We want our own pump for the petrol pressure washers we sell to contractors and hire shops. The pumps we buy in don't last, and nobody can repair them on site. Plan on 8,000 a year. I'd like it to leave the factory at about $180 complete, ready for a garden hose on one side and the gun's hose on the other.

It has to bolt to our 13 hp engine, which gives 26 N m at 3,400 rpm. The flange is SAE J609: four 3/8 in bolts on a 165.1 mm circle, 60 degrees apart at the top and 90 at the bottom, and a 146.05 mm pilot. The shaft is horizontal, 25.4 mm with a 6.35 mm key, and stands 88 mm out. Some frames also carry the pump from below with four M8 screws, 93 mm apart along the shaft and 99 mm across; that bracket is adjustable. There's room for 370 mm along the shaft, 340 mm across and 310 mm in height, and it should stay under 10.5 kg dry. Water comes from a 3/4-11.5 garden hose at up to 8 bar and 50 °C. The gun's hose ends in a G3/8 male thread.

At the gun we need at least 13 L/min at 250 bar. The user should be able to turn the pressure down to 80 bar by hand, while it runs. Our hoses and guns are rated for 330 bar, so it must never go above that. People let go of the trigger and leave the engine running for minutes; that mustn't stall the engine or cook the pump. One person has to be able to start it on the recoil cord. It should last 500 hours at full pressure, outdoors and wet. Hire shops must be able to change valves and water seals with hand tools, without draining the oil. If a water seal goes, I want to see it drip before water gets into the oil.

---

**What the engine can turn**

13 L/min at 3,400 rpm and about 91% filling needs 4.2 cm³ a turn. The engine sets the upper limit. I take 290 bar as the design load, to leave room above 250. At 26 N m that allows 26 × 2π / 29 = 5.6 cm³. I choose three 15 mm plungers with a 9.2 mm stroke: 3 × 177 mm² × 9.2 mm = 4.88 cm³, which takes 22.5 N m before friction. Each plunger pushes 29 × 177 = 5.1 kN; I design for 5.15 kN.

A reduction gear would be kinder to the seals. At half the speed and the same stroke, though, each plunger needs twice the area and pushes 10 kN, and the gearbox adds mass and cost. The engine drives the crankshaft directly.

**Three plungers on a crank**

Two plungers would save parts, but their flow stops twice a turn, and the gun's hose would feel it. With three at 120 degrees the flow stays above 80% of its peak.

A tilted plate pushing three plungers is shorter and cheaper than a crank. It needs a return spring on each plunger, and 500 hours is 102 million strokes. With a crank the rod pulls the plunger back, so there are no return springs to break.

**A shaft that threads through its rods**

Split connecting rods would need caps, screws and matched machining. Mine are one-piece aluminium castings, and the shaft passes through their eyes. This fixes the shaft. The throws are 35 mm across and 4.6 mm off centre, so a 25 mm neck only just lies inside their outline. The necks between throws are 18 mm long, and the rods are 16 mm wide. The price is a drive end that is slow to strip.

The shaft is case-hardened 16MnCr5. Its 40 mm hub takes the engine's shaft in a 25.42 mm bore and leaves 4 mm of steel at the keyway's corners. A needle bearing runs on the hub. At the other end an NUP205E roller bearing locates the shaft between two circlips, since a collar would not pass the rods.

Each rod drives a stainless crosshead in a 22 mm bore of the crankcase, so the swinging rod puts no side load on the water seals. A polished alumina sleeve on the crosshead's rod is the plunger.

**Keeping water out of the oil**

A V-packing holds the full pressure. What seeps past is stopped by a low-pressure seal and led back to the inlet through a brass ring and a 2.5 mm drilling. What passes that seal too drips out of a window under each plunger, ahead of the oil seal.

**The head**

The manifold is forged nickel aluminium bronze CW307G. Brass CW617N is cheaper and cuts faster, but it yields at about 140 MPa, and the worst corner is estimated to reach 163 on every stroke. Aluminium would be lighter, but it would sit in water against brass caps and stainless seats and corrode. Stainless costs more to machine.

Six equal valves sit under screwed caps, three facing forward and three up. One 9 mm drilling for each plunger joins outlet valve, chamber and inlet valve. It enters through the outlet valve's mouth, so it needs no plug. A valve's bore is 10 mm and its lift 2.5 mm, a quarter of the bore, so the gap under the poppet has the same area as the bore.

The chambers go from 0 to 290 bar on every stroke, so their floors meet the walls in a 2.3 mm radius and the valve bores' floors in 0.76 mm.

Pressure on a 23 mm packing bore pushes the head off with 12 kN. With two plungers delivering, eight M8 screws share 24 kN, and the two between neighbouring plungers take up to 6 kN each. Tightened to 20 N m they hold about 12 kN each.

**When the trigger is released**

A plain relief valve would keep the engine at full load with the gun shut. I use an unloader that the hose's trapped pressure holds open. A check valve traps that pressure, which lifts a piston on 40.1 mm². Pump pressure holds the cone shut on 14.3 mm², which leaves 25.7 mm². The spring gives 50.1 N/mm × 15 mm = 752 N, so it opens at 752 / 25.7 = 29.3 MPa, or 293 bar. Once open, only the hose's pressure counts, and the cone stays off its seat until that falls to about 190 bar.

The pump then circulates through a coiled hose back to the inlet, behind the filter. A thermal valve on the inlet gallery opens at 63 °C and lets cool water in.

Eight turns of the knob relax the spring by 12 mm, to about 59 bar. A locked nut sets the upper end and a stop screw the lower. For starting, a small sprung ball in the cone bleeds the flow to the bypass until the engine is running.

An unloader that sticks shut would leave nothing to hold the pump below 330 bar. So a bought relief valve, sealed at 310 bar, closes the far end of the manifold's outlet gallery. It spills into the open through four 5 mm holes, where even the pump's whole flow leaves at only 3.5 m/s.

**How 8,000 a year are made**

- Crankcase, engine flange, covers and rods are die-cast in A380, then machined. The crankcase needs draft, cored pockets for even walls, and slides on four sides.
- Manifold and unloader body are hot-forged, which saves most of the chips of a solid block. Each needs one parting plane.
- The crankshaft is forged, turned, hardened and ground; the crossheads with their rods are turned, hardened and ground.
- Caps, plugs and fittings are turned from hexagon bar; rings, seats and the six pump valves' poppets from round bar.
- Valve cages and knob are injection-moulded; springs are coiled from wire.

Bearings, seals, alumina sleeves, packings, bushes, filter, thermal valve, relief valve, hose and screws are bought.

**Putting it together**

1. Pin each bushed rod into its crosshead. Lower the rods in from the rear and push the shaft through from the engine's side, turning it between throws.
2. Fit bearings, circlips, shaft seal, covers and engine flange.
3. From the front, fit the rod seals and alumina sleeves.
4. Load the manifold with valves, packings, rings and the relief valve, slide it over the plungers and tighten it crosswise.
5. Add unloader, strainer and hose. Fill with oil, run, set the pressure by gauge and lock the nut.

**Check against the brief**

- **Flow, 13 L/min:** 4.88 × 3,400 × 0.91 = 15.1 L/min by calculation; the filling is to be tested.
- **250 bar within 26 N m:** met; 275 bar at the pump leaves 25 for the loss in the gun's hose and takes 4.88 × 27.5 / (2π) = 21.4 N m, which leaves 4.6 for friction. At 290 bar 22.5 N m leaves only 3.5, and the friction there has to be measured.
- **Down to 80 bar by hand:** the knob's range reaches 59 bar. Whether the jet stays steady there is to be tested, because the unloader opens and shuts at different pressures.
- **Never above 330 bar:** the unloader opens at 293 bar. If it sticks, the relief valve opens at 310 bar. I buy it for 20 L/min below 330 bar, and the pump gives at most 4.88 × 3,400 = 16.6 L/min. The spike as the gun shuts, and the pressure with the unloader blocked, are to be tested.
- **Strength:** the highest plain hoop stress is in the unloader body's 23 mm mouth, 30 mm outside: 29 × (30² + 23²) / (30² − 23²) = 112 MPa, against a yield of about 140. Where the 2 mm signal drilling enters a 20.5 mm bore, 80 MPa about triples at the hole's edge, past the yield. The body needs a thicker barrel or the manifold's bronze before release.
- **Room:** met; 329 mm along the shaft, 305 across, 274 high, with hose and knob. At the lowest pressure the knob stands 12 mm higher, which makes 286.
- **Mass, 10.5 kg:** not shown; 9 to 9.5 kg dry is an estimate, and the pieces have to be weighed.
- **Engine, frame and hose connections:** engine and frame met, with bolts on 165.1 mm, a 146.1 mm pilot bore and feet 93 × 99 mm apart. The hose threads miss: stock tap drills leave their two cores 0.1 to 0.2 mm over the standards' limits, so both must be bored to size.
- **Gun shut for minutes, and recoil start:** to be tested, the first with water at 8 bar and 50 °C, since the thermal valve opens only 13 °C above that. I estimate that the ball shuts between 750 and 1,300 rpm, above cranking speed.
- **500 hours:** to be tested. Under load the shaft tilts in its bearings by more than their catalogues allow. I estimate 1,200 hours for the needle bearing, but only 400 if its seat did not give, so it is the first thing to watch, and the shaft has to be stiffened or the bearing changed to suit the tilt. The small-end bush carries 5,150 / (10 × 10) = 51.5 MPa, which is high; its maker has to confirm that load, or the small end must grow wider. The manifold's worst corner is estimated to pulse between 0 and 163 MPa, which is 82 either way of a mean of 82. With a tensile strength of 650 MPa that counts as 82 / (1 − 82 / 650) = 94 MPa either way of zero. The bronze stands about 230 in air for 100 million strokes, and I allow half of that, 115, in water. That margin is thin and the stress is an estimate, so the manifold has to run its 102 million strokes on a rig and be watched for cracks.
- **Outdoors and wet:** not shown. The bronze manifold bears on the aluminium crankcase, so that joint needs a sealant against corrosion, which isn't in the model yet.
- **Service with the oil in:** met. Valves come out under their caps, and the water seals come away with the manifold.
- **Leaks seen first:** met for water on its way to the oil, which has to pass the windows. A worn packing alone does not drip: it leaks back to the inlet and shows as lost pressure. Whether that sign will do instead of a drip is a question for you, still open.
- **$180:** not costed; quotes for 8,000 a year are still needed. Direct drive, one-piece rods, castings and forgings serve it; the relief valve and the manifold's dearer alloy count against it.

One nuisance remains: the coiled hose hangs in front of the oil sight glass. It has to be led clear; until then the dipstick shows the level.

design.py (build123d, millimetres) builds the pieces and their assembly, and ends with product, the parts list, where each made piece names the folder of its shop programs. Part 1 of 3:

FILE: design.py
"""Triplex plunger pump with unloader, 15 L/min at 275 bar. It is drawn nose down; at work it hangs on its engine, feet (-y) down."""
from math import cos, hypot, radians, sin, sqrt, tan

from build123d import *


# Threads: (major diameter, pitch). Pipe threads without a sealing ring are ISO 7-1 tapers, wrench tight in parallel ports; the bought ones are drawn plain
M4, M5, M6, M8, M18_FINE = (4, 0.7), (5, 0.8), (6, 1), (8, 1.25), (18, 1)
M14, M18, M22, M24, M27 = ((d, 1.5) for d in (14, 18, 22, 24, 27))
PIPE_14, PIPE_38, PIPE_12 = (13.157, 1.337), (16.662, 1.337), (20.955, 1.814)  # ISO 228 and ISO 7-1: 1/4, 3/8 and 1/2 in
PIPE_TAPER, GAUGE_12, PIPE_IN = 1 / 16, 8.2, 10  # ISO 7-1: taper, gauge length of R1/2, and how far R3/8 and R1/2 go in
GARDEN = (26.99, 2.209)  # garden hose thread 3/4-11.5 NH
NECK, NECK_UNDER, MOUTH_OVER = 3, 2.2, 1  # a plug's O-ring lies in its thread relief and seals in the port's mouth
DRAFT, PLAY, FORGE_STOCK = 1.5, 0.05, 1
LEAD_IN, LEAD_ANGLE = 0.5, 30  # a side, on every bore that a seal, bearing or journal enters
LEAD_L = LEAD_IN / tan(radians(LEAD_ANGLE))
END_FLOAT = 0.15  # on the bearing and the seal rings, so that cover and manifold bear on their own faces

# Crank drive
PITCH, THROW, ROD_L, CRANK_Z = 35, 4.6, 44, 162
CYLINDERS = (-PITCH, 0, PITCH)
PHASES = (240, 120, 0)
THROWS = [(THROW * sin(radians(a)), -THROW * cos(radians(a))) for a in PHASES]
JOURNAL_D, JOURNAL_W, CRANK_NECK, CRANK_FILLET, JOURNAL_ENTRY, JOURNAL_LEAD = 35, 17, 25, 2.5, 34.4, 0.75
HUB_D, HUB_FROM, HUB_TO, CRANK_END = 40, -120, -49, 74.5
ENGINE_D, ENGINE_DEPTH, KEY_W, KEY_TO, KEY_L = 25.42, 58, 6.35, 15.7, 51  # SAE J609 1 in shaft, 1/4 in key
KEY_RELIEF, ENGINE_DRILL, ENGINE_LEAD, SET_SCREW_X = 32, 25, 1.5, -111
BEARING_D, BEARING_OD, BEARING_W, BEARING_X, BEARING_SEAT, BEARING_RIB, SHOULDER_D = 25, 52, 15, 56, 25.01, 34.7, 45  # NUP205E on an m5 seat
NEEDLE_OD, NEEDLE_W, NEEDLE_X, NEEDLE_D, NEEDLES, NEEDLE_SEAT = 47, 20, -72, 2.5, 41, 46.96  # HK4020 in an R6 seat
CLIP_D, CLIP_T, CLIP_SLOT = 23.9, 1.2, 1.3  # DIN 471; one on each side of the bearing, since a collar would not pass the rods
BIG_OD, BIG_W, SMALL_OD, SMALL_W, SMALL_BORE, OIL_HOLE = 45, 16, 18, 10, 12, 3
PIN_D, PIN_L, PIN_SEAT, BUSH_BORE = 10, 18, 9.98, 10.03  # ISO 3547 bush in an H7 eye
GUIDE_D, CROSSHEAD_TOP, CROSSHEAD_END, SLOT_W, SLOT_END = 22, 9, -20, 10.5, -10
STEM_D, STEM_END, STUD_GROOVE, STUD_END, STUD_THREAD = 14, -40, -47, -89.5, 11
FLUTE_D, FLUTE_Y = 9.525, 12.2
PLUNGER_D, PLUNGER_L = 15, 40

# Crankcase
NOSE_Z, FLOOR_Z, REAR_Z, SIDE_X = 65, 92, 215, 84
BELLY_X, BELLY_Y, LEG_IN, LEG_OUT, NOSE_Y, PAD_Y = 55, 42, 42, 60, 16.5, 22
RIM_X, RIM_Y, RIM_CORNER, RIM_Z, SHOULDER_Z = 74, 45, 5.5, 210, 192
HOUSING, HOUSING_Y, LAND, LAND_D, PRY_GAP = 72, 78, 58, 60, 4
ROOM_X, ROOM_Y, ROOM_R, WALL, GUIDE_TOP = 51, 38.5, 6, 4, 126
FOOT_Y, FOOT_D, FOOT_DEPTH, RIB_Y = -58, 16, 14, 52
FEET = [(x, z) for x in (-46.5, 46.5) for z in (103.5, 202.5)]
WINDOW_W, WINDOW_TOP = 5, 82
OIL_SEAL_OD, OIL_SEAL_W, OIL_SEAL_Z, NOSE_BORE = 24, 7, 84, 25.5  # the seal passes the windows freely
SHAFT_SEAL_OD, SHAFT_SEAL_DEPTH, NEEDLE_DEPTH = 52, 11, SIDE_X + NEEDLE_X + NEEDLE_W
SIDE_GLAND_D, SIDE_GLAND_H = 57.2, 1.6
FIN_Y, FIN_PITCH, FILLER_X, FILLER_Y, FILLER_Z = 49, 10, PITCH / 2, 51, 192  # the dipstick reaches the oil between two rods
SIDE_SCREWS = [(y, z) for y in (-28, 28) for z in (-19.5, 19.5)]
REAR_SCREWS = [(x, y) for x in (-58.5, 58.5) for y in (-35.5, 35.5)]
HEAD_SCREWS = [(k * PITCH, y) for k in (-1.5, -0.5, 0.5, 1.5) for y in (-14, 14)]
M6_DEPTH, M8_DEPTH, M8_DRILLED, M6_CLEAR, M8_CLEAR = 12, 18, 26, 6.4, 8.5

# Engine flange: SAE J609, bolts 90 degrees apart below and 60 above, pilot 5.75 in
BOLT_CIRCLE, BOLT_HOLE, PILOT_D = 165.1, 10.5, 146.05 + PLAY
EARS = [(BOLT_CIRCLE / 2 * cos(radians(a)), BOLT_CIRCLE / 2 * sin(radians(a)), r) for a, r in ((30, 16), (135, 12), (225, 12), (330, 16))]
BELL_L, BELL_W, BELL_WALL, BELL_FLOOR, PLATE_T, FLANGE_L, WAIST = 59, 94, 3, 5, 9, 74, 50
HOLLOW = [(48, 0, 14), (77, 28, 2.5), (60, 35, 5), (62, 53.5, 2.5), (0, 47, 14), (-48, 64, 2), (-51, 51, 5), (-64, 48, 2), (-47, 0, 14)]  # behind the plate
DRAIN_W, DRAIN_H, GUSSET_TOE, GUSSET_L = 9.525, 2.5, 71, 50
SPIGOT_L, SPIGOT_ID, KEY_HOLE = 3, 44, 10

# Covers
COVER_T, CROWN, CROWN_END, DRAIN_Y, DRAIN_BOSS, GATE_PAD_W, GATE_PAD_H = 4.5, 12.5, 5.5, -28, 12, 20, 2
GROOVE, GROOVE_W, GROOVE_H = (105.5, 80.5, 7), 3.175, 2  # length, width and corner of the O-ring's path
GLASS_BOSS, GASKET_GAP, SIDE_SPIGOT_L = 6, 1.25, SIDE_X - BEARING_X - BEARING_W - END_FLOAT

# Manifold
INLET_Y, INLET_Z, INLET_X, INLET_BORE, INLET_TAP, CAP_H = -32, 53, 64, 14, 15, 7
OUTLET_Y, OUTLET_Z, OUTLET_X, OUTLET_BORE, OUTLET_TAP = 31, 45, 64, 10, 14
BOSS_R, SCREW_SEAT_Z, SPOTFACE_D, DOME_Z = 16, 27.5, 14, 17
END_SEAT_X, END_SEAT_Y, END_SEAT_R = 49.5, 25, 5  # the end screws' seats are milled right out to the edge
CROSS_Z, CROSS_D, CROSS_END, OUTLET_FACE = 32.5, 9, -26, 52
SEAL_BORES = [(28, 13 + END_FLOAT, LEAD_IN), (23, 24.5, LEAD_IN), (19, 42)]  # retainer, packing and chamber: diameter, depth
CHAMBER_CORNER, VALVE_CORNER = 2.286, 0.762  # radii at the floors of the pumping chambers and valve bores, against fatigue cracks
WEEP_D, WEEP_Z, WEEP_ANGLE, WEEP_L = 2.5, 55.5, 35, 18  # steep enough for a slim chuck to enter the retainer's bore
VALVE_DEPTH, SEAT_D, SEAT_H, THROAT_D, CAP_L, CAP_TAP, CAP_HEX = 36, 19, 5.5, 12, 16, 15.5, 25.4
SEAT_FACE, POPPET_T, POPPET_H, LIFT, CAGE_TOP, CAGE_ROOF, CAGE_ROOF_D = 7, 1.5, 4, 2.5, VALVE_DEPTH - CAP_L, 2, 10

# Strainer, along the inlet from the manifold's face
STRAINER_HEX, STRAINER_L, BARB_AT, BARB_LEAN = 25.4, 63, 21.5, 22
LARGE_HEX, NUT_HEX, STRAINER_CAP_L, SWIVEL_L = 31.75, 28.575, 21, 14
STRAINER_END, FILTER_D, FILTER_DEPTH, STRAINER_TAP, STRAINER_CAP_FLOOR, STEM_L, STEM_NECK, STEM_KEY, GARDEN_TAP = 75, 17, 45, 11.2, 13.5, 7.3, 20, 12, 8.5

# Unloader, about the point where its inlet meets its axis
UNLOADER_X, UNLOADER_FRONT, UNLOADER_BACK, UNLOADER_IN, UNLOADER_OUT, UNLOADER_LEAN = 111.5, -27, 35, -30, 40, 5
BYPASS_Y, BYPASS_TOP, BYPASS_FOOT, BYPASS_BOSS, BYPASS_D = -15, 29, -20, 21, 8
CHAMBER_D, CHAMBER_FLOOR, SEAT_POCKET, SEAT_FLOOR = 17, -4.5, 14, -9.5
SEAT_BORE, CONE_SEAT, CONE_TIP, CONE_BACK, CONE_LIFT, CONE_ANGLE, SPINDLE_D, PISTON_D = 8.2, -5, -11, 9, 2, 30, 7, 10
SIGNAL_FLOOR, SIGNAL_D, SIGNAL_ANGLE, SIGNAL_L, SIGNAL_RIB = 19, 2, 35, 17, 10  # the drilling that leads the hose's pressure under the piston
CHECK_SEAT, CHECK_ORIFICE, CHECK_CONE, CHECK_BORE, CHECK_LIFT = 11, 6, 12.5, 13, 2.5
BALL_D, BLEED_SEAT, BLEED_BORE, BLEED_FLOOR, BLEED_D, FEED_Y = 3.5, -4, 2.7, -10, 2, 0.6  # easy start: the ball stays open below about 1300 rpm
RETAINER_L, RETAINER_HEAD, RETAINER_H, PISTON_TOP, PLATE_UP, LOCK_NUT_Y, LOCK_NUT_H, ADJUSTER_FLOOR = 11.4, 6, 43, 83, 2, 42, 8, 8
# On the lock nut it unloads at 290 bar and loads again at 190; the nut is set by gauge and clamped. The stop screw ends the way back at 60 bar. The thread is greased
KNOB_TURNS, STOP_SCREW_UP, STOP_GROOVE_D = 8, 4, 21
LOCK_NUT_RANGE = [(UNLOADER_BACK + RETAINER_HEAD - LOCK_NUT_Y) / M27[1] * 360, 360]
KNOB_D, KNOB_H, KNOB_WALL = 53, 75, 2.5
# Springs: wire, outside, active coils, free length, fitted length
VALVE_SPRING = (0.6, 8.2, 4, 12.5, CAGE_TOP - CAGE_ROOF - SEAT_FACE - POPPET_T)
MAIN_SPRING, CHECK_SPRING, BLEED_SPRING = (4, 24, 6.5, 58, 43), (0.5, 6.6, 4, 14, 10.5), (0.4, 2.5, 8, 8.2, 6.72)
ADJUSTER_Y = LOCK_NUT_Y + LOCK_NUT_H
ADJUSTER_DEPTH = PISTON_TOP + PLATE_UP + MAIN_SPRING[4] - ADJUSTER_Y
ADJUSTER_L = ADJUSTER_DEPTH + ADJUSTER_FLOOR

# Bypass hose: a coil of a turn and a half, as (degrees from the front over the top, x, radius where it is drawn in)
HOSE_OD, HOSE_ID, TAIL_L, COIL_Y, COIL_Z, COIL_R = 22, 13, 24, -14, 222, 71
COIL = [(0, 92.5), (45, 95.5), (90, 98.5), (135, 99), (180, 100, 69), (225, 105, 62), (270, 112), (315, 115), (360, 115), (405, 118.5), (450, 121), (495, 121.5), (540, 123)]
TIES = [(2, 103.9), (98, 109.9), (153, 110.5)]


def place(origin=(0, 0, 0), z=(0, 0, 1), x=None):
    return Plane(origin=origin, x_dir=x, z_dir=z).location


def turned(outside, inside=(), hexagon=0):
    """A body about z from (diameter, z) corners that rise in z; from hexagon bar if that is given across flats."""
    back = list(inside)[::-1]
    if not back or back[0][1] < outside[-1][1]:
        back = [(0, outside[-1][1]), *back]
    if back[-1][1] > outside[0][1]:
        back = [*back, (0, outside[0][1])]
    with BuildPart() as body:
        with BuildSketch(Plane.XZ):
            Polygon(*[(d / 2, z) for d, z in dict.fromkeys([*outside, *back])], align=None)
        revolve(axis=Axis.Z)
        if hexagon:
            with BuildSketch():
                RegularPolygon(hexagon / 2, 6, major_radius=False)
            extrude(amount=200, both=True, mode=Mode.INTERSECT)
    return body.part


def ring(od, bore, high):
    return turned([(od, 0), (od, high)], [(bore, 0), (bore, high)])


def stepped(*steps, top=0, point=True):
    """Corners of a hole that goes down from top in steps (diameter, depth) or (diameter, depth, lead-in), and ends flat or in a drill's point."""
    corners, z = [], top
    for d, depth, *lead in steps:
        entry = [(d, z - lead[0] / tan(radians(LEAD_ANGLE))), (d + 2 * lead[0], z)] if lead else [(d, z)]
        corners, z = [(d, top - depth), *entry, *corners], top - depth
    return [(0, z - point * d / 2 * tan(radians(20))), *corners]


def hole(*steps, point=True):
    return turned(stepped(*steps, point=point))


def rounded_hole(*steps, corner):
    """A hole whose flat floor meets its wall in a radius."""
    with BuildPart() as room:
        add(hole(*steps, point=False))
        fillet(room.faces().sort_by(Axis.Z)[0].edges(), corner)
    return room.part


def tapped(thread, depth, spare=2):
    return (thread[0], depth), (tap_drill(thread), depth + spare * thread[1])


def tap_drill(thread):
    core = thread[0] - thread[1]
    return round(core, 1) if core < 13 else round(core * 2) / 2


def mouth(thread):
    return thread[0] + MOUTH_OVER, NECK, LEAD_IN


def plug_end(thread, length, nose=0):
    """Corners of a thread with its relief, below a shoulder at z = 0; a plain nose may lead it."""
    d = thread[0]
    return [*[(d - 3, -length), (d - 3, nose - length)][:nose and 2], (d - 2, nose - length), (d, nose + 1 - length), (d, -NECK), (d - NECK_UNDER, -NECK), (d - NECK_UNDER, 0)]


def hex_head(flats, z0, z1, corners=1.16, under=0.98):
    """Corners of a hexagon's turned outline, chamfered at both ends."""
    rise = flats / 2 * tan(radians(30))
    return [(under * flats, z0), (corners * flats, z0 + (corners - under) * rise), (corners * flats, z1 - (corners - 0.98) * rise), (0.98 * flats, z1)]


def hex_plug(thread, length, flats, high, nose=0):
    """Corners of a plug that bears on the whole underside of its hexagon."""
    return [*plug_end(thread, length, nose), *hex_head(flats, 0, high, under=1.1)]


def outline(*corners):
    """A face from corners (x, y) or, rounded, (x, y, radius)."""
    way = 1 if sum(a[0] * b[1] - a[1] * b[0] for a, b in zip(corners, corners[1:] + corners[:1])) > 0 else -1
    with BuildSketch() as face:
        Polygon(*[c[:2] for c in corners[::way]], align=None)
        for x, y, r in (c for c in corners if len(c) == 3):
            fillet(face.vertices().sort_by_distance((x, y, 0))[0], r)
    return face.sketch


def both_sides(*corners):
    return outline(*corners, *[(-c[0], *c[1:]) for c in corners[::-1]])


def drafted(face, plane, high, draft=DRAFT):
    with BuildPart() as body:
        with BuildSketch(plane):
            add(face)
        extrude(amount=high, dir=plane.z_dir, taper=draft)
    return body.part


def frustum(x, y, z0, z1, r, at=(0, 0), draft=DRAFT):
    """A rounded block of x by y at z0 that narrows toward z1."""
    with BuildSketch() as base:
        RectangleRounded(x, y, max(r, abs(z1 - z0) * tan(radians(draft)) + 0.3))
    return drafted(base.sketch, Plane((*at, z0), (1, 0, 0), (0, 0, z1 - z0)), abs(z1 - z0), draft)


def boss(d, z0, z1, draft=DRAFT):
    """A cone that is d across at its free end z1."""
    return turned(sorted([(d + 2 * abs(z1 - z0) * tan(radians(draft)), z0), (d, z1)], key=lambda c: c[1]))


def along_x(corners, x0, x1):
    """A prism from a (y, z) outline."""
    with BuildPart() as body:
        with BuildSketch(Plane.YZ.offset(x0)):
            add(outline(*corners))
        extrude(amount=x1 - x0, dir=(1, 0, 0))
    return body.part


def rib(corners, thick, draft=DRAFT, crown=0):
    """A rib in the plane x = 0 from a (y, z) outline, thick at its largest y and thicker toward y = 0; crown rounds its edges at -y."""
    tip = max(abs(c[0]) for c in corners)
    root = thick / 2 + tip * tan(radians(draft))
    with BuildPart() as body:
        add(along_x(corners, -root, root))
        with BuildSketch() as section:
            Polygon((root, 0), (thick / 2, tip), (-thick / 2, tip), (-root, 0), (-thick / 2, -tip), (thick / 2, -tip), align=None)
            if crown:
                fillet(section.vertices().group_by(Axis.Y)[0], crown)
        extrude(amount=300, both=True, mode=Mode.INTERSECT)
    return body.part


# ---------------------------------------------------------------- drive end
def case_half():
    # the half on the side of the feet; the other is its mirror image
    top, end, low, high = REAR_Z + 5, NOSE_Z - 5, CRANK_Z - HOUSING / 2 - 1, CRANK_Z + HOUSING / 2 + 1
    wing, slope = SIDE_X - PRY_GAP + 0.5, (BELLY_Y - PAD_Y) / (FLOOR_Z - NOSE_Z)
    with BuildPart() as half:
        add(drafted(both_sides((LEG_IN - 1, FLOOR_Z - 1, 6), (LEG_IN - 1, end), (LEG_OUT, end), (LEG_OUT, 104, 12), (BELLY_X, 111, 6), (BELLY_X, top)), Plane.XZ, BELLY_Y))
        fillet(half.faces().sort_by(Axis.Y)[0].edges().filter_by(lambda e: end + 2 < e.center().Z < top - 2), 2.5)
        add(along_x([(-BELLY_Y - slope, FLOOR_Z + 1), (6 * slope - PAD_Y, end - 1), (-60, end - 1)], -70, 70), mode=Mode.SUBTRACT)  # the legs fall away to the nose
        add([along_x([(0, end), (0, FLOOR_Z + 2), (-NOSE_Y, FLOOR_Z + 2), (-NOSE_Y, end)], -LEG_IN - 1, LEG_IN + 1),  # nose
             drafted(both_sides((LEG_OUT + 1.5, end), (68.5, low, 8), (wing - 1, low), (wing - 1, low + 5)), Plane.XZ, 3),  # buttresses
             drafted(both_sides((wing, low), (wing, high), (RIM_X + 0.6, high, 4.5), (RIM_X + 0.6, high + 6)), Plane.XZ, HOUSING_Y / 2),  # bearing housings
             drafted(both_sides((SIDE_X + 3, CRANK_Z - LAND / 2 - 0.5), (SIDE_X + 3, CRANK_Z + LAND / 2 + 0.5)), Plane.XZ, HOUSING_Y / 2),
             drafted(both_sides((36, RIM_Z - 1, 5), (40, SHOULDER_Z - 1, 5), (RIM_X + 1, SHOULDER_Z - 1), (RIM_X + 1, top)), Plane.XZ, RIM_Y),  # shoulders
             along_x([(-RIM_Y, RIM_Z + 1), (0.5 - RIM_Y, RIM_Z), (1 - BELLY_Y, RIM_Z - 7), (1 - BELLY_Y, RIM_Z + 1)], -42, 42)])
        with Locations((-PITCH / 2, 0), (PITCH / 2, 0)):  # bosses of the inner head screws, and their webs
            add([Pos(0, HEAD_SCREWS[0][1]) * turned([(14, end), (14, FLOOR_Z + 2)]), rib([(-NOSE_Y, NOSE_Z + 4), (3 - BELLY_Y, FLOOR_Z + 1), (-NOSE_Y, FLOOR_Z + 1)], 1.5)])
        with Locations((-RIM_X, -RIM_Y, top), (RIM_X, -RIM_Y, top)):
            Box(RIM_CORNER * sqrt(2), RIM_CORNER * sqrt(2), 80, rotation=(0, 0, 45), mode=Mode.SUBTRACT)
    return half.part


def case_outside(stock=0):
    """The crankcase as the two die halves form it, with stock on the faces that are machined."""
    half, ((x, z0), (_, z1)) = case_half(), FEET[2:]
    foot = turned([(FOOT_D + 4, BELLY_Y - 3), (FOOT_D + 4, BELLY_Y), (FOOT_D + 1, BELLY_Y + 2), (FOOT_D, -FOOT_Y - 1), (FOOT_D - 2, -FOOT_Y)])
    long_rib = rib([(-RIB_Y, z1), (-RIB_Y, z0), (-BELLY_Y - 6, z0 - 7), (-PAD_Y - 8, NOSE_Z + 8), (-PAD_Y - 4, NOSE_Z + 7), (-PAD_Y, z1)], 2.5, crown=1)
    fin = rib([(BELLY_Y - 2, FLOOR_Z + 4), (FIN_Y, FLOOR_Z + 14), (FIN_Y, SHOULDER_Z - 20), (BELLY_Y - 2, SHOULDER_Z - 12)], 2.2)
    with BuildPart() as case:
        add([half, half.mirror(Plane.XZ), place((0, 0, CRANK_Z), (1, 0, 0), (0, 1, 0)) * turned([(LAND_D, -SIDE_X - 3), (LAND_D, SIDE_X + 3)])])
        add([*[place((u, 0, z), (0, -1, 0)) * foot for u, z in FEET], Pos(-x) * long_rib, Pos(x) * long_rib,
             place((0, 0, z0 + 1), (-1, 0, 0), (0, 0, 1)) * rib([(-RIB_Y, -x), (-RIB_Y, x), (2 - BELLY_Y, x), (2 - BELLY_Y, -x)], 3.5, crown=1.5),
             *[Pos(k * FIN_PITCH) * fin for k in range(-4, 5)], place((FILLER_X, 0, FILLER_Z), (0, 1, 0)) * boss(24, BELLY_Y - 2, FILLER_Y + stock)])
        with Locations((0, 0, (NOSE_Z + REAR_Z) / 2)):
            Box(2 * (SIDE_X + stock), 200, REAR_Z - NOSE_Z + 2 * stock, mode=Mode.INTERSECT)
        with Locations(*[place((u, 0, WINDOW_TOP - 20), (0, -1, 0), (1, 0, 0)) for u in CYLINDERS]):  # drain windows
            add(frustum(WINDOW_W + 0.6, 40, NOSE_Y + 1, 8, 2.6), mode=Mode.SUBTRACT)
    return case.part


def case_room():
    # the oil room round the three guides
    with BuildPart() as room:
        add(frustum(2 * ROOM_X, 2 * ROOM_Y, REAR_Z + 1, FLOOR_Z + WALL - 1, ROOM_R, draft=0.8))
        add([frustum(8, 48, FLOOR_Z + WALL, FLOOR_Z + 1.5, 2, (s * (LEG_IN + 3), 0)) for s in (-1, 1)])
        for x in CYLINDERS:
            add(Pos(x) * boss(GUIDE_D + 2 * WALL, FLOOR_Z, GUIDE_TOP), mode=Mode.SUBTRACT)
        add(frustum(2 * PITCH, 2 * WALL + 1, FLOOR_Z, GUIDE_TOP, 1), mode=Mode.SUBTRACT)
        add([frustum(16, 21, FLOOR_Z, GUIDE_TOP, 1, (s * (ROOM_X - 2), 0)) for s in (-1, 1)], mode=Mode.SUBTRACT)
    return room.part

def case_pockets():
    # cored from the right side to keep the walls even; the left has their mirror images
    side, rim, wall = Plane((SIDE_X + 1, 0, CRANK_Z), (0, -1, 0), (-1, 0, 0)), RIM_Z - CRANK_Z, HOUSING_Y / 2 - 3
    hub = [(10.8, 29.8, 12), (21, 21.2, 1.2), (23.5, 26, 3), (wall, 26, 2)]  # round the bearing and a screw's boss
    beside = [(wall, 13, 1.5), (27, 13, 1.5), (31.3, 0, 29), (27, -13, 1.5), (wall, -13, 1.5)]
    floor, nose = CRANK_Z - FLOOR_Z, CRANK_Z - NOSE_Z
    below, leg = [(3.1, 29.8, 1.2), *hub, (wall, floor - 3, 2), (3.1, floor - 3, 1.2)], [(19.5, floor + 1, 1.5), (39, floor + 1, 2.5), (19.5, nose - 3, 2.5)]
    paired = [(below, ROOM_X + 2), (beside, BELLY_X), (leg, LEG_IN + 2.5)]
    pockets = [(both_sides(*hub, (wall, 36.3, 1.2), (30.5, 36.3, 2), (30.5, rim, 2)), ROOM_X + 2.5), (Pos(0, rim - 8) * RectangleRounded(2 * wall, 15, 2), REAR_SCREWS[-1][0] + 5.5),
               *[(outline(*[(u * y, -z, *r) for y, z, *r in corners]), x) for corners, x in paired for u in (-1, 1)]]
    return [drafted(face, side, SIDE_X + 1 - x, 1) for face, x in pockets]


def nose_cores():
    return [frustum(w, 13, NOSE_Z - 1, z, 2.5, (s * x, 0), 1) for x, w, z in ((LEG_OUT - 6.25, 6.5, FLOOR_Z + 3), (PITCH / 2, 5.4, FLOOR_Z - 2)) for s in (-1, 1)]


CASE_SIDES = [place((s * SIDE_X, 0, CRANK_Z), (s, 0, 0), (0, 1, 0)) for s in (-1, 1)]
FILLER = place((FILLER_X, FILLER_Y, FILLER_Z), (0, 1, 0))
SIDE_BORES = ([(SHAFT_SEAL_OD, SHAFT_SEAL_DEPTH, LEAD_IN), (NEEDLE_SEAT, NEEDLE_DEPTH, LEAD_IN)],
              [(SIDE_GLAND_D, SIDE_GLAND_H), (BEARING_OD, SIDE_X - BEARING_X, LEAD_IN)])
GUIDE_BORES = [(NOSE_BORE, WINDOW_TOP + 1 - NOSE_Z), (OIL_SEAL_OD, OIL_SEAL_Z + OIL_SEAL_W - NOSE_Z, LEAD_IN), (GUIDE_D, GUIDE_TOP + 1 - NOSE_Z)]


def make_crankcase():
    through, pockets = SIDE_X - ROOM_X + 4, case_pockets()
    m6, m8 = hole(*tapped(M6, M6_DEPTH)), hole((M8[0], M8_DEPTH), (tap_drill(M8), M8_DRILLED))
    with BuildPart() as case:
        add(case_outside())
        add([case_room(), *nose_cores(), *pockets, *[p.mirror(Plane.YZ) for p in pockets]], mode=Mode.SUBTRACT)
        add([*[side * hole(*bores, (SHOULDER_D, through), point=False) for side, bores in zip(CASE_SIDES, SIDE_BORES)],
             *[place((x, 0, NOSE_Z), (0, 0, -1)) * hole(*GUIDE_BORES) for x in CYLINDERS],
             *[side * Pos(at) * m8 for side in CASE_SIDES for at in SIDE_SCREWS], *[Pos(*at, REAR_Z) * m6 for at in REAR_SCREWS],
             *[place((*at, NOSE_Z), (0, 0, -1)) * m8 for at in HEAD_SCREWS],
             *[place((x, FOOT_Y, z), (0, -1, 0)) * hole(*tapped(M8, FOOT_DEPTH)) for x, z in FEET],
             FILLER * hole((PIPE_38[0], 18))], mode=Mode.SUBTRACT)
    return case.part


def flange_casting(stock=0):
    """Bell, plate and gussets; z runs toward the pump from the face that bears on it."""
    notches = [(0, WAIST), (-WAIST, 0), (0, -WAIST), (WAIST + 2, 0)]
    with BuildPart() as flange:
        with BuildSketch(mode=Mode.PRIVATE) as plate:
            with BuildLine():
                for k, (x, y, r) in enumerate(EARS):  # each ear, between the notches beside it
                    ends = []
                    for notch, turn in ((notches[k - 1], 1), (notches[k], -1)):
                        away = Vector(notch) - Vector(x, y)
                        c = r / away.length
                        ends.append(Vector(x, y) + (away * c + Vector(-away.Y, away.X) * turn * sqrt(1 - c * c)) * c)
                        Line(notch, ends[-1])
                    ThreePointArc(ends[0], Vector(x, y) * (1 + r / hypot(x, y)), ends[1])
            make_face()
            fillet(plate.vertices().filter_by(lambda v: hypot(v.X, v.Y) < WAIST + 5), 12)
        add(drafted(mirror(plate.sketch, Plane.XZ, mode=Mode.PRIVATE), Plane((0, 0, -BELL_L), (1, 0, 0), (0, 0, -1)), FLANGE_L - BELL_L + stock))
        hollow = outline(*HOLLOW, *[(x, -y, r) for x, y, r in HOLLOW[-2:0:-1]])
        add(drafted(hollow, Plane.XY.offset(-FLANGE_L - 1), FLANGE_L + 1 - BELL_L - WALL, 3), mode=Mode.SUBTRACT)
        with Locations(*[(x, y, -FLANGE_L - 1) for x, y, r in EARS if r > 15]):  # the large ears are cored round their bolts
            add(turned([(27, 0), (26, 11)], [(17, 0), (18, 11)]), mode=Mode.SUBTRACT)
        add(boss(PILOT_D - 3 * stock, -FLANGE_L - 1, -BELL_L - PLATE_T, DRAFT if stock else 0), mode=Mode.SUBTRACT)
        for z, w, h, r in ((0, HOUSING_Y, HOUSING, 5), (-BELL_L, BELL_W, BELL_W, 14)):
            with BuildSketch(Plane.XY.offset(z)):
                RectangleRounded(w, h, r)
        loft()
        for x, y, r in EARS:  # gussets
            add(place((0, 0, -BELL_L), (x, y, 0), (-y, x, 0)) * rib([(0, 42), (0, GUSSET_TOE), (0.5, GUSSET_TOE), (GUSSET_L, 44 if r > 15 else 50), (GUSSET_L, 42)], 3))
        add(boss(SHAFT_SEAL_OD - PLAY + 2 * stock, 0, SPIGOT_L + stock, DRAFT if stock else 0))
        if stock:
            add(frustum(HOUSING_Y, HOUSING, 0, stock, 5))
        for z, w, h, r in ((-BELL_FLOOR, HOUSING_Y + 1, HOUSING + 1.5, 4), (-BELL_L - PLATE_T - 1, BELL_W + 2, BELL_W + 2, 12)):
            with BuildSketch(Plane.XY.offset(z)):
                RectangleRounded(w - 2 * BELL_WALL, h - 2 * BELL_WALL, r)
        loft(mode=Mode.SUBTRACT)
    return flange.part


def make_engine_flange():
    with BuildPart() as flange:
        add(flange_casting())
        Cylinder(SPIGOT_ID / 2, 20, mode=Mode.SUBTRACT)
        with Locations(*SIDE_SCREWS):
            Cylinder(M8_CLEAR / 2, 2 * BELL_FLOOR + 1, mode=Mode.SUBTRACT)
        with Locations(*[(x, y, -FLANGE_L) for x, y, r in EARS]):
            Cylinder(BOLT_HOLE / 2, 2 * (FLANGE_L - BELL_L) + 1, mode=Mode.SUBTRACT)
        with Locations((-HOUSING / 2, 0, 5 - DRAIN_H)):  # oil that passes the seal drips out here
            Box(HOUSING / 2, DRAIN_W, 10, mode=Mode.SUBTRACT)
        add(place((BELL_W / 2, 0, SET_SCREW_X + SIDE_X), (1, 0, 0)) * hole((KEY_HOLE, 15)), mode=Mode.SUBTRACT)  # for the set screw's key
    return flange.part


def rear_cover_casting(stock=0):
    def edge(less):
        x, y, c = RIM_X - less, RIM_Y - less, RIM_CORNER - 0.6 * less
        return both_sides((x - c, -y, 2), (x, c - y, 2), (x, y - c, 2), (x - c, y, 2))

    with BuildPart() as cover:
        add(drafted(edge(-stock * tan(radians(DRAFT))), Plane.XY.offset(-stock), CROWN + 1 + stock))
        add(drafted(edge(3.5), Plane.XY.offset(COVER_T), CROWN, -3), mode=Mode.SUBTRACT)
        for k in range(-1, 4):  # cooling fins
            add(frustum(2 * ROOM_X - 4, 3, COVER_T, CROWN + 1, 1.4, (0, k * FIN_PITCH + 2), 3))
        with BuildSketch(Plane.XZ):
            with BuildLine():
                arc = ThreePointArc((-RIM_X - 1, CROWN_END), (0, CROWN), (RIM_X + 1, CROWN_END))
                Polyline(arc @ 1, (RIM_X + 1, -2), (-RIM_X - 1, -2), arc @ 0)
            make_face()
        extrude(amount=RIM_Y + 1, both=True, mode=Mode.INTERSECT)
        add(Pos(0, DRAIN_Y) * boss(22, COVER_T, DRAIN_BOSS + stock))
        add(frustum(GATE_PAD_W, 4, -stock, GATE_PAD_H, 0.5, (0, 1.4 - RIM_Y)))
    return cover.part


def make_rear_cover():
    with BuildPart() as cover:
        add(rear_cover_casting())
        with BuildSketch():
            RectangleRounded(GROOVE[0] + GROOVE_W, GROOVE[1] + GROOVE_W, GROOVE[2] + GROOVE_W / 2)
            RectangleRounded(GROOVE[0] - GROOVE_W, GROOVE[1] - GROOVE_W, GROOVE[2] - GROOVE_W / 2, mode=Mode.SUBTRACT)
        extrude(amount=GROOVE_H, mode=Mode.SUBTRACT)
        with Locations(*REAR_SCREWS):
            Cylinder(M6_CLEAR / 2, 2 * CROWN, mode=Mode.SUBTRACT)
        add(Pos(0, DRAIN_Y, DRAIN_BOSS) * hole(mouth(M14), (M14[0], CROWN + 1)), mode=Mode.SUBTRACT)
    return cover.part


def side_cover_casting(stock=0):
    with BuildPart() as cover:
        add(frustum(HOUSING_Y, HOUSING, -stock, COVER_T, 5))
        add(boss(30, COVER_T, GLASS_BOSS + stock, 3))
        add(boss(BEARING_OD - PLAY + 1.5 * stock, 0, -SIDE_SPIGOT_L - stock, DRAFT if stock else 0))
        add(boss(SPIGOT_ID, -SIDE_SPIGOT_L - 1, -1, 3), mode=Mode.SUBTRACT)
    return cover.part


def make_side_cover():
    with BuildPart() as cover:
        add(side_cover_casting())
        with Locations(*SIDE_SCREWS):
            Cylinder(M8_CLEAR / 2, 2 * GLASS_BOSS, mode=Mode.SUBTRACT)
        Cylinder(PIPE_12[0] / 2, 3 * GLASS_BOSS, mode=Mode.SUBTRACT)
    return cover.part


CLIP_X = BEARING_X + BEARING_W
CRANKSHAFT = [(HUB_D - 2, HUB_FROM), (HUB_D, HUB_FROM + 3), (HUB_D, HUB_TO), (CRANK_NECK, HUB_TO), (CRANK_NECK, BEARING_X - CLIP_SLOT), (CLIP_D, BEARING_X - CLIP_SLOT), (CLIP_D, BEARING_X), (BEARING_SEAT, BEARING_X),
              (BEARING_SEAT, CLIP_X), (CLIP_D, CLIP_X), (CLIP_D, CLIP_X + CLIP_SLOT), (BEARING_SEAT, CLIP_X + CLIP_SLOT), (BEARING_SEAT, CRANK_END - 0.5), (BEARING_D - 1, CRANK_END)]


def make_crankshaft():  # the necks are longer than a rod is wide, so that the shaft threads through the rods
    flank = JOURNAL_W / 2
    half = [(JOURNAL_D - PLAY, flank - JOURNAL_LEAD), (JOURNAL_ENTRY, flank), (JOURNAL_ENTRY, flank + CRANK_FILLET)]
    round_journal = turned([(2 * JOURNAL_D, -half[-1][1]), (2 * JOURNAL_D, half[-1][1])], [*[(d, -z) for d, z in half[::-1]], *half])
    with BuildPart() as shaft:
        add(turned(CRANKSHAFT))
        with Locations(*[(0, 0, x) for x in CYLINDERS]):
            Cylinder(JOURNAL_D / 2 + THROW + 1, JOURNAL_W)
        fillet(shaft.edges().filter_by(GeomType.CIRCLE).filter_by(lambda e: abs(2 * e.radius - CRANK_NECK) < 0.001 and e.center().Z < ROOM_X), CRANK_FILLET)
        with Locations(*[(*centre, x) for centre, x in zip(THROWS, CYLINDERS)]):
            add(round_journal, mode=Mode.SUBTRACT)
        add(place((0, 0, HUB_FROM), (0, 0, -1)) * hole((ENGINE_D, KEY_L, ENGINE_LEAD), (KEY_RELIEF, KEY_L + 5), (ENGINE_DRILL, ENGINE_DEPTH), point=False), mode=Mode.SUBTRACT)
        with Locations((KEY_TO / 2, 0, HUB_FROM + KEY_L / 2)):
            Box(KEY_TO, KEY_W, KEY_L, mode=Mode.SUBTRACT)
        add(place((0, HUB_D / 2, SET_SCREW_X), (0, 1, 0)) * hole((M6[0], 12)), mode=Mode.SUBTRACT)
    return shaft.part


def rod_casting():
    with BuildPart() as half:
        add([boss(BIG_OD, 0, BIG_W / 2), Pos(0, -ROD_L) * boss(SMALL_OD, 0, SMALL_W / 2)])
        add(drafted(both_sides((6.5, -ROD_L), (7.5, -ROD_L + 16), (12, -17)), Plane.XY, SMALL_W / 2 - 0.5))
        add(frustum(7, 10, SMALL_W / 2, 2, 3, (0, -29), 5), mode=Mode.SUBTRACT)
        fillet(half.edges().filter_by_position(Axis.Z, 1.99, 2.01).filter_by(lambda e: e.bounding_box().size.Z < 0.01), 1)
    with BuildPart() as rod:
        add([half.part, mirror(half.part, Plane.XY, mode=Mode.PRIVATE)])
    return rod.part


def make_connecting_rod():
    with BuildPart() as rod:
        add(rod_casting())
        add([place((0, 0, s * BIG_W / 2), (0, 0, s)) * hole((JOURNAL_D, BIG_W / 2, LEAD_IN), point=False) for s in (-1, 1)], mode=Mode.SUBTRACT)
        with Locations((0, -ROD_L)):
            Cylinder(SMALL_BORE / 2, BIG_W, mode=Mode.SUBTRACT)
        with Locations(place((0, BIG_OD / 2 + 1, 0), (0, 1, 0)), place((SMALL_OD / 2 + 1, -ROD_L, 0), (1, 0, 0))):  # the small end's oil hole looks up at work
            add(hole((OIL_HOLE, 9)), mode=Mode.SUBTRACT)
    return rod.part


PLUNGER_ROD = [(6.4, STUD_END), (M8[0], STUD_END + 0.8), (M8[0], STUD_GROOVE), (5.7, STUD_GROOVE), (5.7, STUD_GROOVE + 3.15), (M8[0], STUD_GROOVE + 3.15), (M8[0], STEM_END), (STEM_D - 0.8, STEM_END),
               (STEM_D, STEM_END + 1.5), (STEM_D, CROSSHEAD_END), (GUIDE_D - 1, CROSSHEAD_END), (GUIDE_D - PLAY, CROSSHEAD_END + 0.5), (GUIDE_D - PLAY, CROSSHEAD_TOP)]


def make_plunger_rod():
    with BuildPart() as rod:
        add(turned(PLUNGER_ROD))
        with Locations((0, 0, SLOT_END)):
            Box(SLOT_W, 2 * GUIDE_D, GUIDE_D, align=(Align.CENTER, Align.CENTER, Align.MIN), mode=Mode.SUBTRACT)
        Cylinder(PIN_SEAT / 2, 2 * GUIDE_D, rotation=(0, 90, 0), mode=Mode.SUBTRACT)
        with Locations((0, -FLUTE_Y), (0, FLUTE_Y)):  # oil and air pass the crosshead here, to and from the rod seal
            Cylinder(FLUTE_D / 2, -2 * STEM_END, mode=Mode.SUBTRACT)
    return rod.part


# ---------------------------------------------------------------- wet end
VALVE_MOUTHS = [place((x, INLET_Y, CAP_H), (0, 0, -1)) for x in CYLINDERS] + [place((x, OUTLET_FACE, CROSS_Z), (0, 1, 0)) for x in CYLINDERS]
GALLERIES = {"inlet": ((INLET_X, INLET_Y, INLET_Z), PIPE_12, INLET_TAP, INLET_BORE), "outlet": ((OUTLET_X, OUTLET_Y, OUTLET_Z), PIPE_38, OUTLET_TAP, OUTLET_BORE)}
WEEP_WAY = Vector(0, -cos(radians(WEEP_ANGLE)), -sin(radians(WEEP_ANGLE)))
WEEPS = [Vector(x, -SEAL_BORES[0][0] / 2, WEEP_Z) - WEEP_WAY * 2 for x in CYLINDERS]


def valve_boss():
    """A hexagon that runs out into a round end."""
    deep = INLET_Z - CAP_H
    with BuildPart() as body:
        with BuildSketch(Plane.XY.offset(INLET_Z)):
            RegularPolygon(BOSS_R + deep * tan(radians(DRAFT)), 6, major_radius=False, rotation=30)
        extrude(amount=-deep - FORGE_STOCK, taper=DRAFT)
        extrude(body.faces().sort_by(Axis.Z)[-1], amount=5, taper=55)
        add(turned([(2 * BOSS_R - 0.6, CAP_H - FORGE_STOCK), (2 * BOSS_R - 0.2, CAP_H + 4), (42, CAP_H + 13), (42, NOSE_Z)]), mode=Mode.INTERSECT)
    return body.part


def outlet_bosses():
    y, z, wide = OUTLET_Y, OUTLET_Z, PITCH + BOSS_R
    with BuildPart() as body:
        with BuildSketch(Plane.XZ):
            add(both_sides((PITCH, CROSS_Z - 7), (wide - 0.1, CROSS_Z), (wide + 0.6, INLET_Z), (wide - 5, INLET_Z + 2)))
            with Locations(*[(x, CROSS_Z) for x in CYLINDERS]):
                Circle(BOSS_R)
        extrude(amount=-OUTLET_FACE - 5)
        add(along_x([(y - 12.6, INLET_Z), (y - 12, z - 12, 11.5), (y + 12, z - 12, 11.5), (y + 12.6, INLET_Z), (y + 6, INLET_Z + 5, 8), (y - 6, INLET_Z + 5, 8)], -70, 70))
        long, deep = 2 * (OUTLET_X + FORGE_STOCK + 1), VALVE_DEPTH + 10
        below, above = (frustum(long, deep, INLET_Z, z, 1, (0, OUTLET_FACE + FORGE_STOCK + 1 - deep / 2)) for z in (0, NOSE_Z))
        add(below + above, mode=Mode.INTERSECT)
    return body.part


def manifold_forging():
    """The dies part on the inlet gallery's axis."""
    end = INLET_X + FORGE_STOCK + 0.4
    gallery = [(23, 46), (24, 47), (28, INLET_X - 5), (31, INLET_X - 3.5), (31, end - 0.4), (0, end + 0.4)]
    with BuildPart() as head:
        for z, draft in ((NOSE_Z + FORGE_STOCK, 3), (SCREW_SEAT_Z - FORGE_STOCK, DRAFT)):
            add(frustum(2 * LEG_OUT, 2 * PAD_Y, INLET_Z, z, 7, draft=draft))
        add(place((0, INLET_Y, INLET_Z), (1, 0, 0), (0, 0, 1)) * turned([*[(d, -x) for d, x in gallery[::-1]], *gallery]))
        add(frustum(2 * PITCH, 24, INLET_Z - 3, CAP_H + 5, 2, (0, INLET_Y + 1.3)))  # webs between the valve bosses
        add(frustum(2 * PITCH + 2 * BOSS_R + 3.4, 8, INLET_Z - 1, SCREW_SEAT_Z - FORGE_STOCK, 1.5, (0, -PAD_Y)))
        add(frustum(2 * LEG_OUT - 1, 14, INLET_Z, INLET_Z + 9, 2, (0, -PAD_Y), 10))
        with Locations(*[(x, 0) for x in CYLINDERS]):
            add([turned([(22, DOME_Z), (27, DOME_Z + 2.5), (28, SCREW_SEAT_Z + 1)]), frustum(12, 14, INLET_Z - 3, DOME_Z + 1.5, 2, (0, -BOSS_R)), Pos(0, INLET_Y) * valve_boss()])
        add(outlet_bosses())
        with Locations((-LEG_OUT, 0), (LEG_OUT, 0)):  # waists between the end screws
            add([boss(13, z, INLET_Z, 2.5) for z in (NOSE_Z + 2, DOME_Z)], mode=Mode.SUBTRACT)
    return head.part

def make_manifold():
    with BuildPart() as head:
        add(manifold_forging())
        faced = [((-99, -PAD_Y, NOSE_Z), (99, 99, 99)), ((-99, -99, 0), (99, 99, CAP_H)), ((-99, OUTLET_FACE, 0), (99, 99, 99))]
        faced += [((min(s * x, s * 99), y0, 0), (max(s * x, s * 99), y1, 99)) for s in (-1, 1) for x, y0, y1 in ((INLET_X, -99, 0), (OUTLET_X, 0, 99))]
        add([Solid.make_box(*(Vector(b) - Vector(a)), Plane(a)) for a, b in faced], mode=Mode.SUBTRACT)
        with Locations(*[(x, 0, NOSE_Z) for x in CYLINDERS]):
            add(rounded_hole(*SEAL_BORES, corner=CHAMBER_CORNER), mode=Mode.SUBTRACT)
        with Locations(*VALVE_MOUTHS):
            add(rounded_hole(mouth(M22), (M22[0], CAP_TAP), (tap_drill(M22), VALVE_DEPTH - SEAT_H), (SEAT_D, VALVE_DEPTH, LEAD_IN), corner=VALVE_CORNER), mode=Mode.SUBTRACT)
        with Locations(*VALVE_MOUTHS[:3]):
            add(hole((THROAT_D, INLET_Z - CAP_H - 1)), mode=Mode.SUBTRACT)
        with Locations(*VALVE_MOUTHS[3:]):  # one drilling joins outlet valve, chamber and inlet valve
            add(hole((CROSS_D, OUTLET_FACE - CROSS_END)), mode=Mode.SUBTRACT)
        for (x, y, z), size, length, bore in GALLERIES.values():  # each has a port at both ends
            half = stepped(*tapped(size, length, 1.5), (bore, x), top=x)[2:]
            add(place((0, y, z), (1, 0, 0), (0, 0, 1)) * turned([*[(d, -u) for d, u in half[::-1]], *half]), mode=Mode.SUBTRACT)
        with Locations(*[place((*at, 0), (0, 0, -1)) for at in HEAD_SCREWS]):
            add(hole((SPOTFACE_D, SCREW_SEAT_Z), (M8_CLEAR, NOSE_Z + 1)), mode=Mode.SUBTRACT)
        with BuildSketch(), Locations((-INLET_X, 0), (INLET_X, 0)):
            RectangleRounded(2 * (INLET_X - END_SEAT_X), 2 * END_SEAT_Y, END_SEAT_R)
        extrude(amount=SCREW_SEAT_Z, mode=Mode.SUBTRACT)
        with Locations(*[place(at, -WEEP_WAY) for at in WEEPS]):
            add(hole((WEEP_D, WEEP_L)), mode=Mode.SUBTRACT)
    return head.part


# Turned pieces, as outside and inside corners (diameter, z)
GLAND_D, GUIDE_BORE = SEAL_BORES[0][0] - PLAY, PLUNGER_D + 0.2
SEAL_RETAINER = ([(GLAND_D - 1, -8), (GLAND_D, -7), (GLAND_D, -4.65), (24.8, -4.65), (24.8, -2), (GLAND_D, -2), (GLAND_D, 0), (NOSE_BORE - 0.1, 0), (NOSE_BORE - 0.1, 2)],
                 [(22 + 2 * LEAD_IN, -8), (22, LEAD_L - 8), (22, -2.5), (GUIDE_BORE, -2.5), (GUIDE_BORE, 2)])
INTERMEDIATE_RING = ([(SEAL_BORES[1][0] - PLAY, -1.5), (SEAL_BORES[1][0] - PLAY, 0), (GLAND_D, 0), (GLAND_D, 1.25), (25, 1.25), (25, 3.75), (GLAND_D, 3.75), (GLAND_D, 5)],
                     [(GUIDE_BORE, -1.5), (GUIDE_BORE, 5)])  # its spigot backs the packing past the bore's lead-in
RING_HOLE, RING_HOLE_Z, SNAP_D, SNAP_BEAD = 2, 2.5, 15, 14.4
VALVE_SEAT = [(15.8, 0), (15.8, 2.6), (SEAT_D - 0.1, 2.6), (SEAT_D - 0.1, 5), (SNAP_BEAD - 0.1, 5), (SNAP_BEAD - 0.1, 6.1), (SNAP_D, 6.1), (SNAP_D, 6.3), (SNAP_BEAD - 0.2, SEAT_FACE)], [(10, 0), (10, SEAT_FACE)]
POPPET = [(12.8, 0), (12.8, POPPET_T), (6.6, POPPET_T), (6.6, POPPET_H - 0.5), (5.6, POPPET_H)]
VALVE_CAP = hex_plug(M22, CAP_L, CAP_HEX, CAP_H, 3), [(d, -CAP_L - z) for d, z in stepped((12, 9))[::-1]]
DRAIN_HEX, DRAIN_L = 17.462, 10
DRAIN_PLUG = hex_plug(M14, DRAIN_L, DRAIN_HEX, 6)
TAPER_END, TAPER_THREAD = 7, 4  # ISO 7-1 R1/2: how far its cone and its thread stand out of the port
TAPER = [(PIPE_12[0] + (z + PIPE_IN - GAUGE_12) * PIPE_TAPER, z) for z in (1.2 - PIPE_IN, TAPER_END)]
STRAINER_BODY = ([(TAPER[0][0] - 2.4, -PIPE_IN), *TAPER, *hex_head(STRAINER_HEX, TAPER_END + 1, STRAINER_L), *[(d, STRAINER_L - z) for d, z in plug_end(M24, STRAINER_END - STRAINER_L, 3)[::-1]]],
                 [(INLET_BORE, -PIPE_IN), (INLET_BORE, STRAINER_END - FILTER_DEPTH), (FILTER_D, STRAINER_END - FILTER_DEPTH), (FILTER_D, STRAINER_END)])
STRAINER_CAP = ([(22, -STRAINER_CAP_L), (22, 2 - STRAINER_CAP_L), *hex_head(LARGE_HEX, 2 - STRAINER_CAP_L, 0, 1.1)],
                stepped(mouth(M24), (M24[0], STRAINER_TAP), (tap_drill(M24), STRAINER_CAP_FLOOR), (M18_FINE[0], STRAINER_CAP_L))[1:])
SWIVEL_STEM = [(M18_FINE[0] - 1.2, -STEM_L), (M18_FINE[0], 0.6 - STEM_L), (M18_FINE[0], -1.6), (16.6, -1.6), (16.6, 0), (STEM_NECK, 0), (STEM_NECK, 2.4), (24, 2.4), (24, 3.9)]
NUT, NUT_D = hex_head(NUT_HEX, -SWIVEL_L, 0, 1.085), 1.085 * NUT_HEX
SWIVEL_NUT = [*NUT[:2], (NUT_D, -7.5), (29.5, -7.5), (29.5, -6), (NUT_D, -6), *NUT[2:]], stepped((GARDEN[0], GARDEN_TAP), (tap_drill(GARDEN), SWIVEL_L - 2), (STEM_NECK + 0.2, SWIVEL_L))[1:]
# Retainer, piston and cone are one cartridge; it holds the seat down, and both come out on the knob's side
NOSE_END, SEAT_OD, SKIRT_BORE, SEAT_HOLE = CONE_BACK + CONE_LIFT, SEAT_POCKET - 0.2, 11.6, 7
SEAT_NOSE_D, SEAT_SHOULDER = 11.6, SEAT_FLOOR + 3
SEAT_LEAD_L, SEAT_LEAD_ANGLE, SEAT_LEAD_R = 0.9, 20, 0.2  # ISO 3601-2 lead-in for the nose's O-ring, both edges rounded
SEAT_TIP_D = SEAT_NOSE_D - 2 * SEAT_LEAD_L * tan(radians(SEAT_LEAD_ANGLE))
UNLOADER_SEAT = ([(SEAT_TIP_D, SEAT_FLOOR), (SEAT_NOSE_D, SEAT_FLOOR + SEAT_LEAD_L), (SEAT_NOSE_D, SEAT_SHOULDER), (SEAT_OD, SEAT_SHOULDER), (SEAT_OD, NOSE_END - END_FLOAT)],
                 [(SEAT_BORE, SEAT_FLOOR), (SEAT_BORE, CONE_SEAT), (SKIRT_BORE, CONE_SEAT), (SKIRT_BORE, NOSE_END - END_FLOAT)])
CONE_HEX, CONE_TAP, ADJUSTER_TAP, VENT_D, VENT_Z, TOMMY_D, TOMMY_Y, LOCK_HEX = 9.525, 7.2, 32, 3, -40, 3, 78.5, 34.925
CONE = [(d, CONE_SEAT + (d - SEAT_BORE) / 2 / tan(radians(CONE_ANGLE))) for d in (5, 11.1)]  # it seals on the edge of the seat's bore
UNLOADER_CONE = ([(CONE[0][0], CONE_TIP), *CONE, (CONE[1][0], CONE_BACK)],
                 stepped((M5[0], CONE_TAP), *[(d, CONE_BACK - y) for d, y in ((tap_drill(M5), BLEED_SEAT), (BLEED_BORE, BLEED_FLOOR), (BLEED_D, CONE_TIP))], top=CONE_BACK)[1:])
BALL_TRAVEL = -BALL_D / 2 - BLEED_SEAT - sqrt(BALL_D**2 - BLEED_BORE**2) / 2  # from the piston's tip, at y = 0, to its seat
STUD_FROM, PISTON_STEP, PISTON_GROOVE, PISTON_LAND, PUSH_ROD_D, SEAL_GROOVE = 3, 22.5, 26, 35, 9.8, 3.15
UNLOADER_PISTON = [(2.4, 0), (2.4, STUD_FROM), (4, STUD_FROM), (M5[0], STUD_FROM + 0.5), (M5[0], CONE_BACK - 1.5), (3.8, CONE_BACK - 1.5), (3.8, CONE_BACK), (6.2, CONE_BACK), (SPINDLE_D - PLAY, CONE_BACK + 0.8),
                   (SPINDLE_D - PLAY, PISTON_STEP), (PISTON_D - PLAY, PISTON_STEP), (PISTON_D - PLAY, PISTON_GROOVE), (7.6, PISTON_GROOVE), (7.6, PISTON_GROOVE + SEAL_GROOVE), (PISTON_D - PLAY, PISTON_GROOVE + SEAL_GROOVE),
                   (PISTON_D - PLAY, PISTON_LAND), (PUSH_ROD_D, PISTON_LAND), (PUSH_ROD_D, PISTON_TOP - 0.7), (6, PISTON_TOP)]
NOSE, NOSE_D, PISTON_FLOOR, SIGNAL_Z = NOSE_END - UNLOADER_BACK, CHAMBER_D - PLAY, SIGNAL_FLOOR - UNLOADER_BACK, -14
STOP_GROOVE = [ADJUSTER_Y - UNLOADER_BACK + z for z in (0, STOP_SCREW_UP + M4[0] / 2 + KNOB_TURNS * M27[1])]
PISTON_RETAINER = ([(NOSE_D - 1, NOSE), (NOSE_D, NOSE + 0.8), (NOSE_D, NOSE + 2), (14.6, NOSE + 2), (14.6, NOSE + 4), (NOSE_D, NOSE + 4), (NOSE_D, -RETAINER_L), *hex_plug(M22, RETAINER_L, NUT_HEX, RETAINER_HEAD),
                    (M27[0] - NECK_UNDER, RETAINER_HEAD), (M27[0] - NECK_UNDER, RETAINER_HEAD + NECK), (M27[0], RETAINER_HEAD + NECK), (M27[0], STOP_GROOVE[0]), *[(STOP_GROOVE_D, z) for z in STOP_GROOVE],
                    (M27[0], STOP_GROOVE[1]), (M27[0], RETAINER_H - 1), (M27[0] - 2, RETAINER_H)],
                   [(SPINDLE_D, NOSE), (SPINDLE_D, NOSE + 2), (9.4, NOSE + 2), (9.4, NOSE + 2 + SEAL_GROOVE), (SPINDLE_D, NOSE + 2 + SEAL_GROOVE), (SPINDLE_D, PISTON_FLOOR),
                    *stepped((PISTON_D, RETAINER_H - PISTON_FLOOR - 0.5, LEAD_IN), (PISTON_D - 0.2, RETAINER_H - PISTON_FLOOR), top=RETAINER_H)[1:]])
SPRING_PLATE = [(23, -2), (23, PLATE_UP), (15.6, PLATE_UP), (15.6, PLATE_UP + 3)], [(PISTON_D, -2), (PISTON_D, 0), (0, 0)]
LOCK_NUT = hex_head(LOCK_HEX, 0, LOCK_NUT_H), [(M27[0], 0), (M27[0], LOCK_NUT_H)]
ADJUSTER = hex_head(LARGE_HEX, -ADJUSTER_L, 0), stepped((M27[0], ADJUSTER_TAP), (tap_drill(M27), ADJUSTER_DEPTH), (M5[0], ADJUSTER_L))[1:]
# The check poppet's nose stops on the conical seat, its O-ring seals there, and its hexagon guides it
CHECK_HEX, CHECK_RING, CHECK_TAIL = 11.112, CHECK_SEAT + 1.3, CHECK_SEAT + 11.5
CHECK_POPPET = [(CHECK_ORIFICE - 1, CHECK_SEAT - 0.5), (CHECK_ORIFICE + 2, CHECK_SEAT + 1), (CHECK_ORIFICE + 2, CHECK_RING), (6.3, CHECK_RING), (6.3, CHECK_RING + 2.5),
                *hex_head(CHECK_HEX, CHECK_RING + 2.5, CHECK_TAIL - 1.5, under=1.05), (9, CHECK_TAIL - 1.5), (9, CHECK_TAIL)]
FITTING_L, FITTING_NOSE, FITTING_H, FITTING_HEX, FITTING_BORE, FITTING_SLOT, SLOT_DEEP = UNLOADER_OUT - CHECK_TAIL - CHECK_LIFT, 2.5, 19, 22.225, 7, 4.763, 3

FITTING_TAP = 12  # ISO 1179-1 port G3/8; the floor under it joins the hexagon to the neck
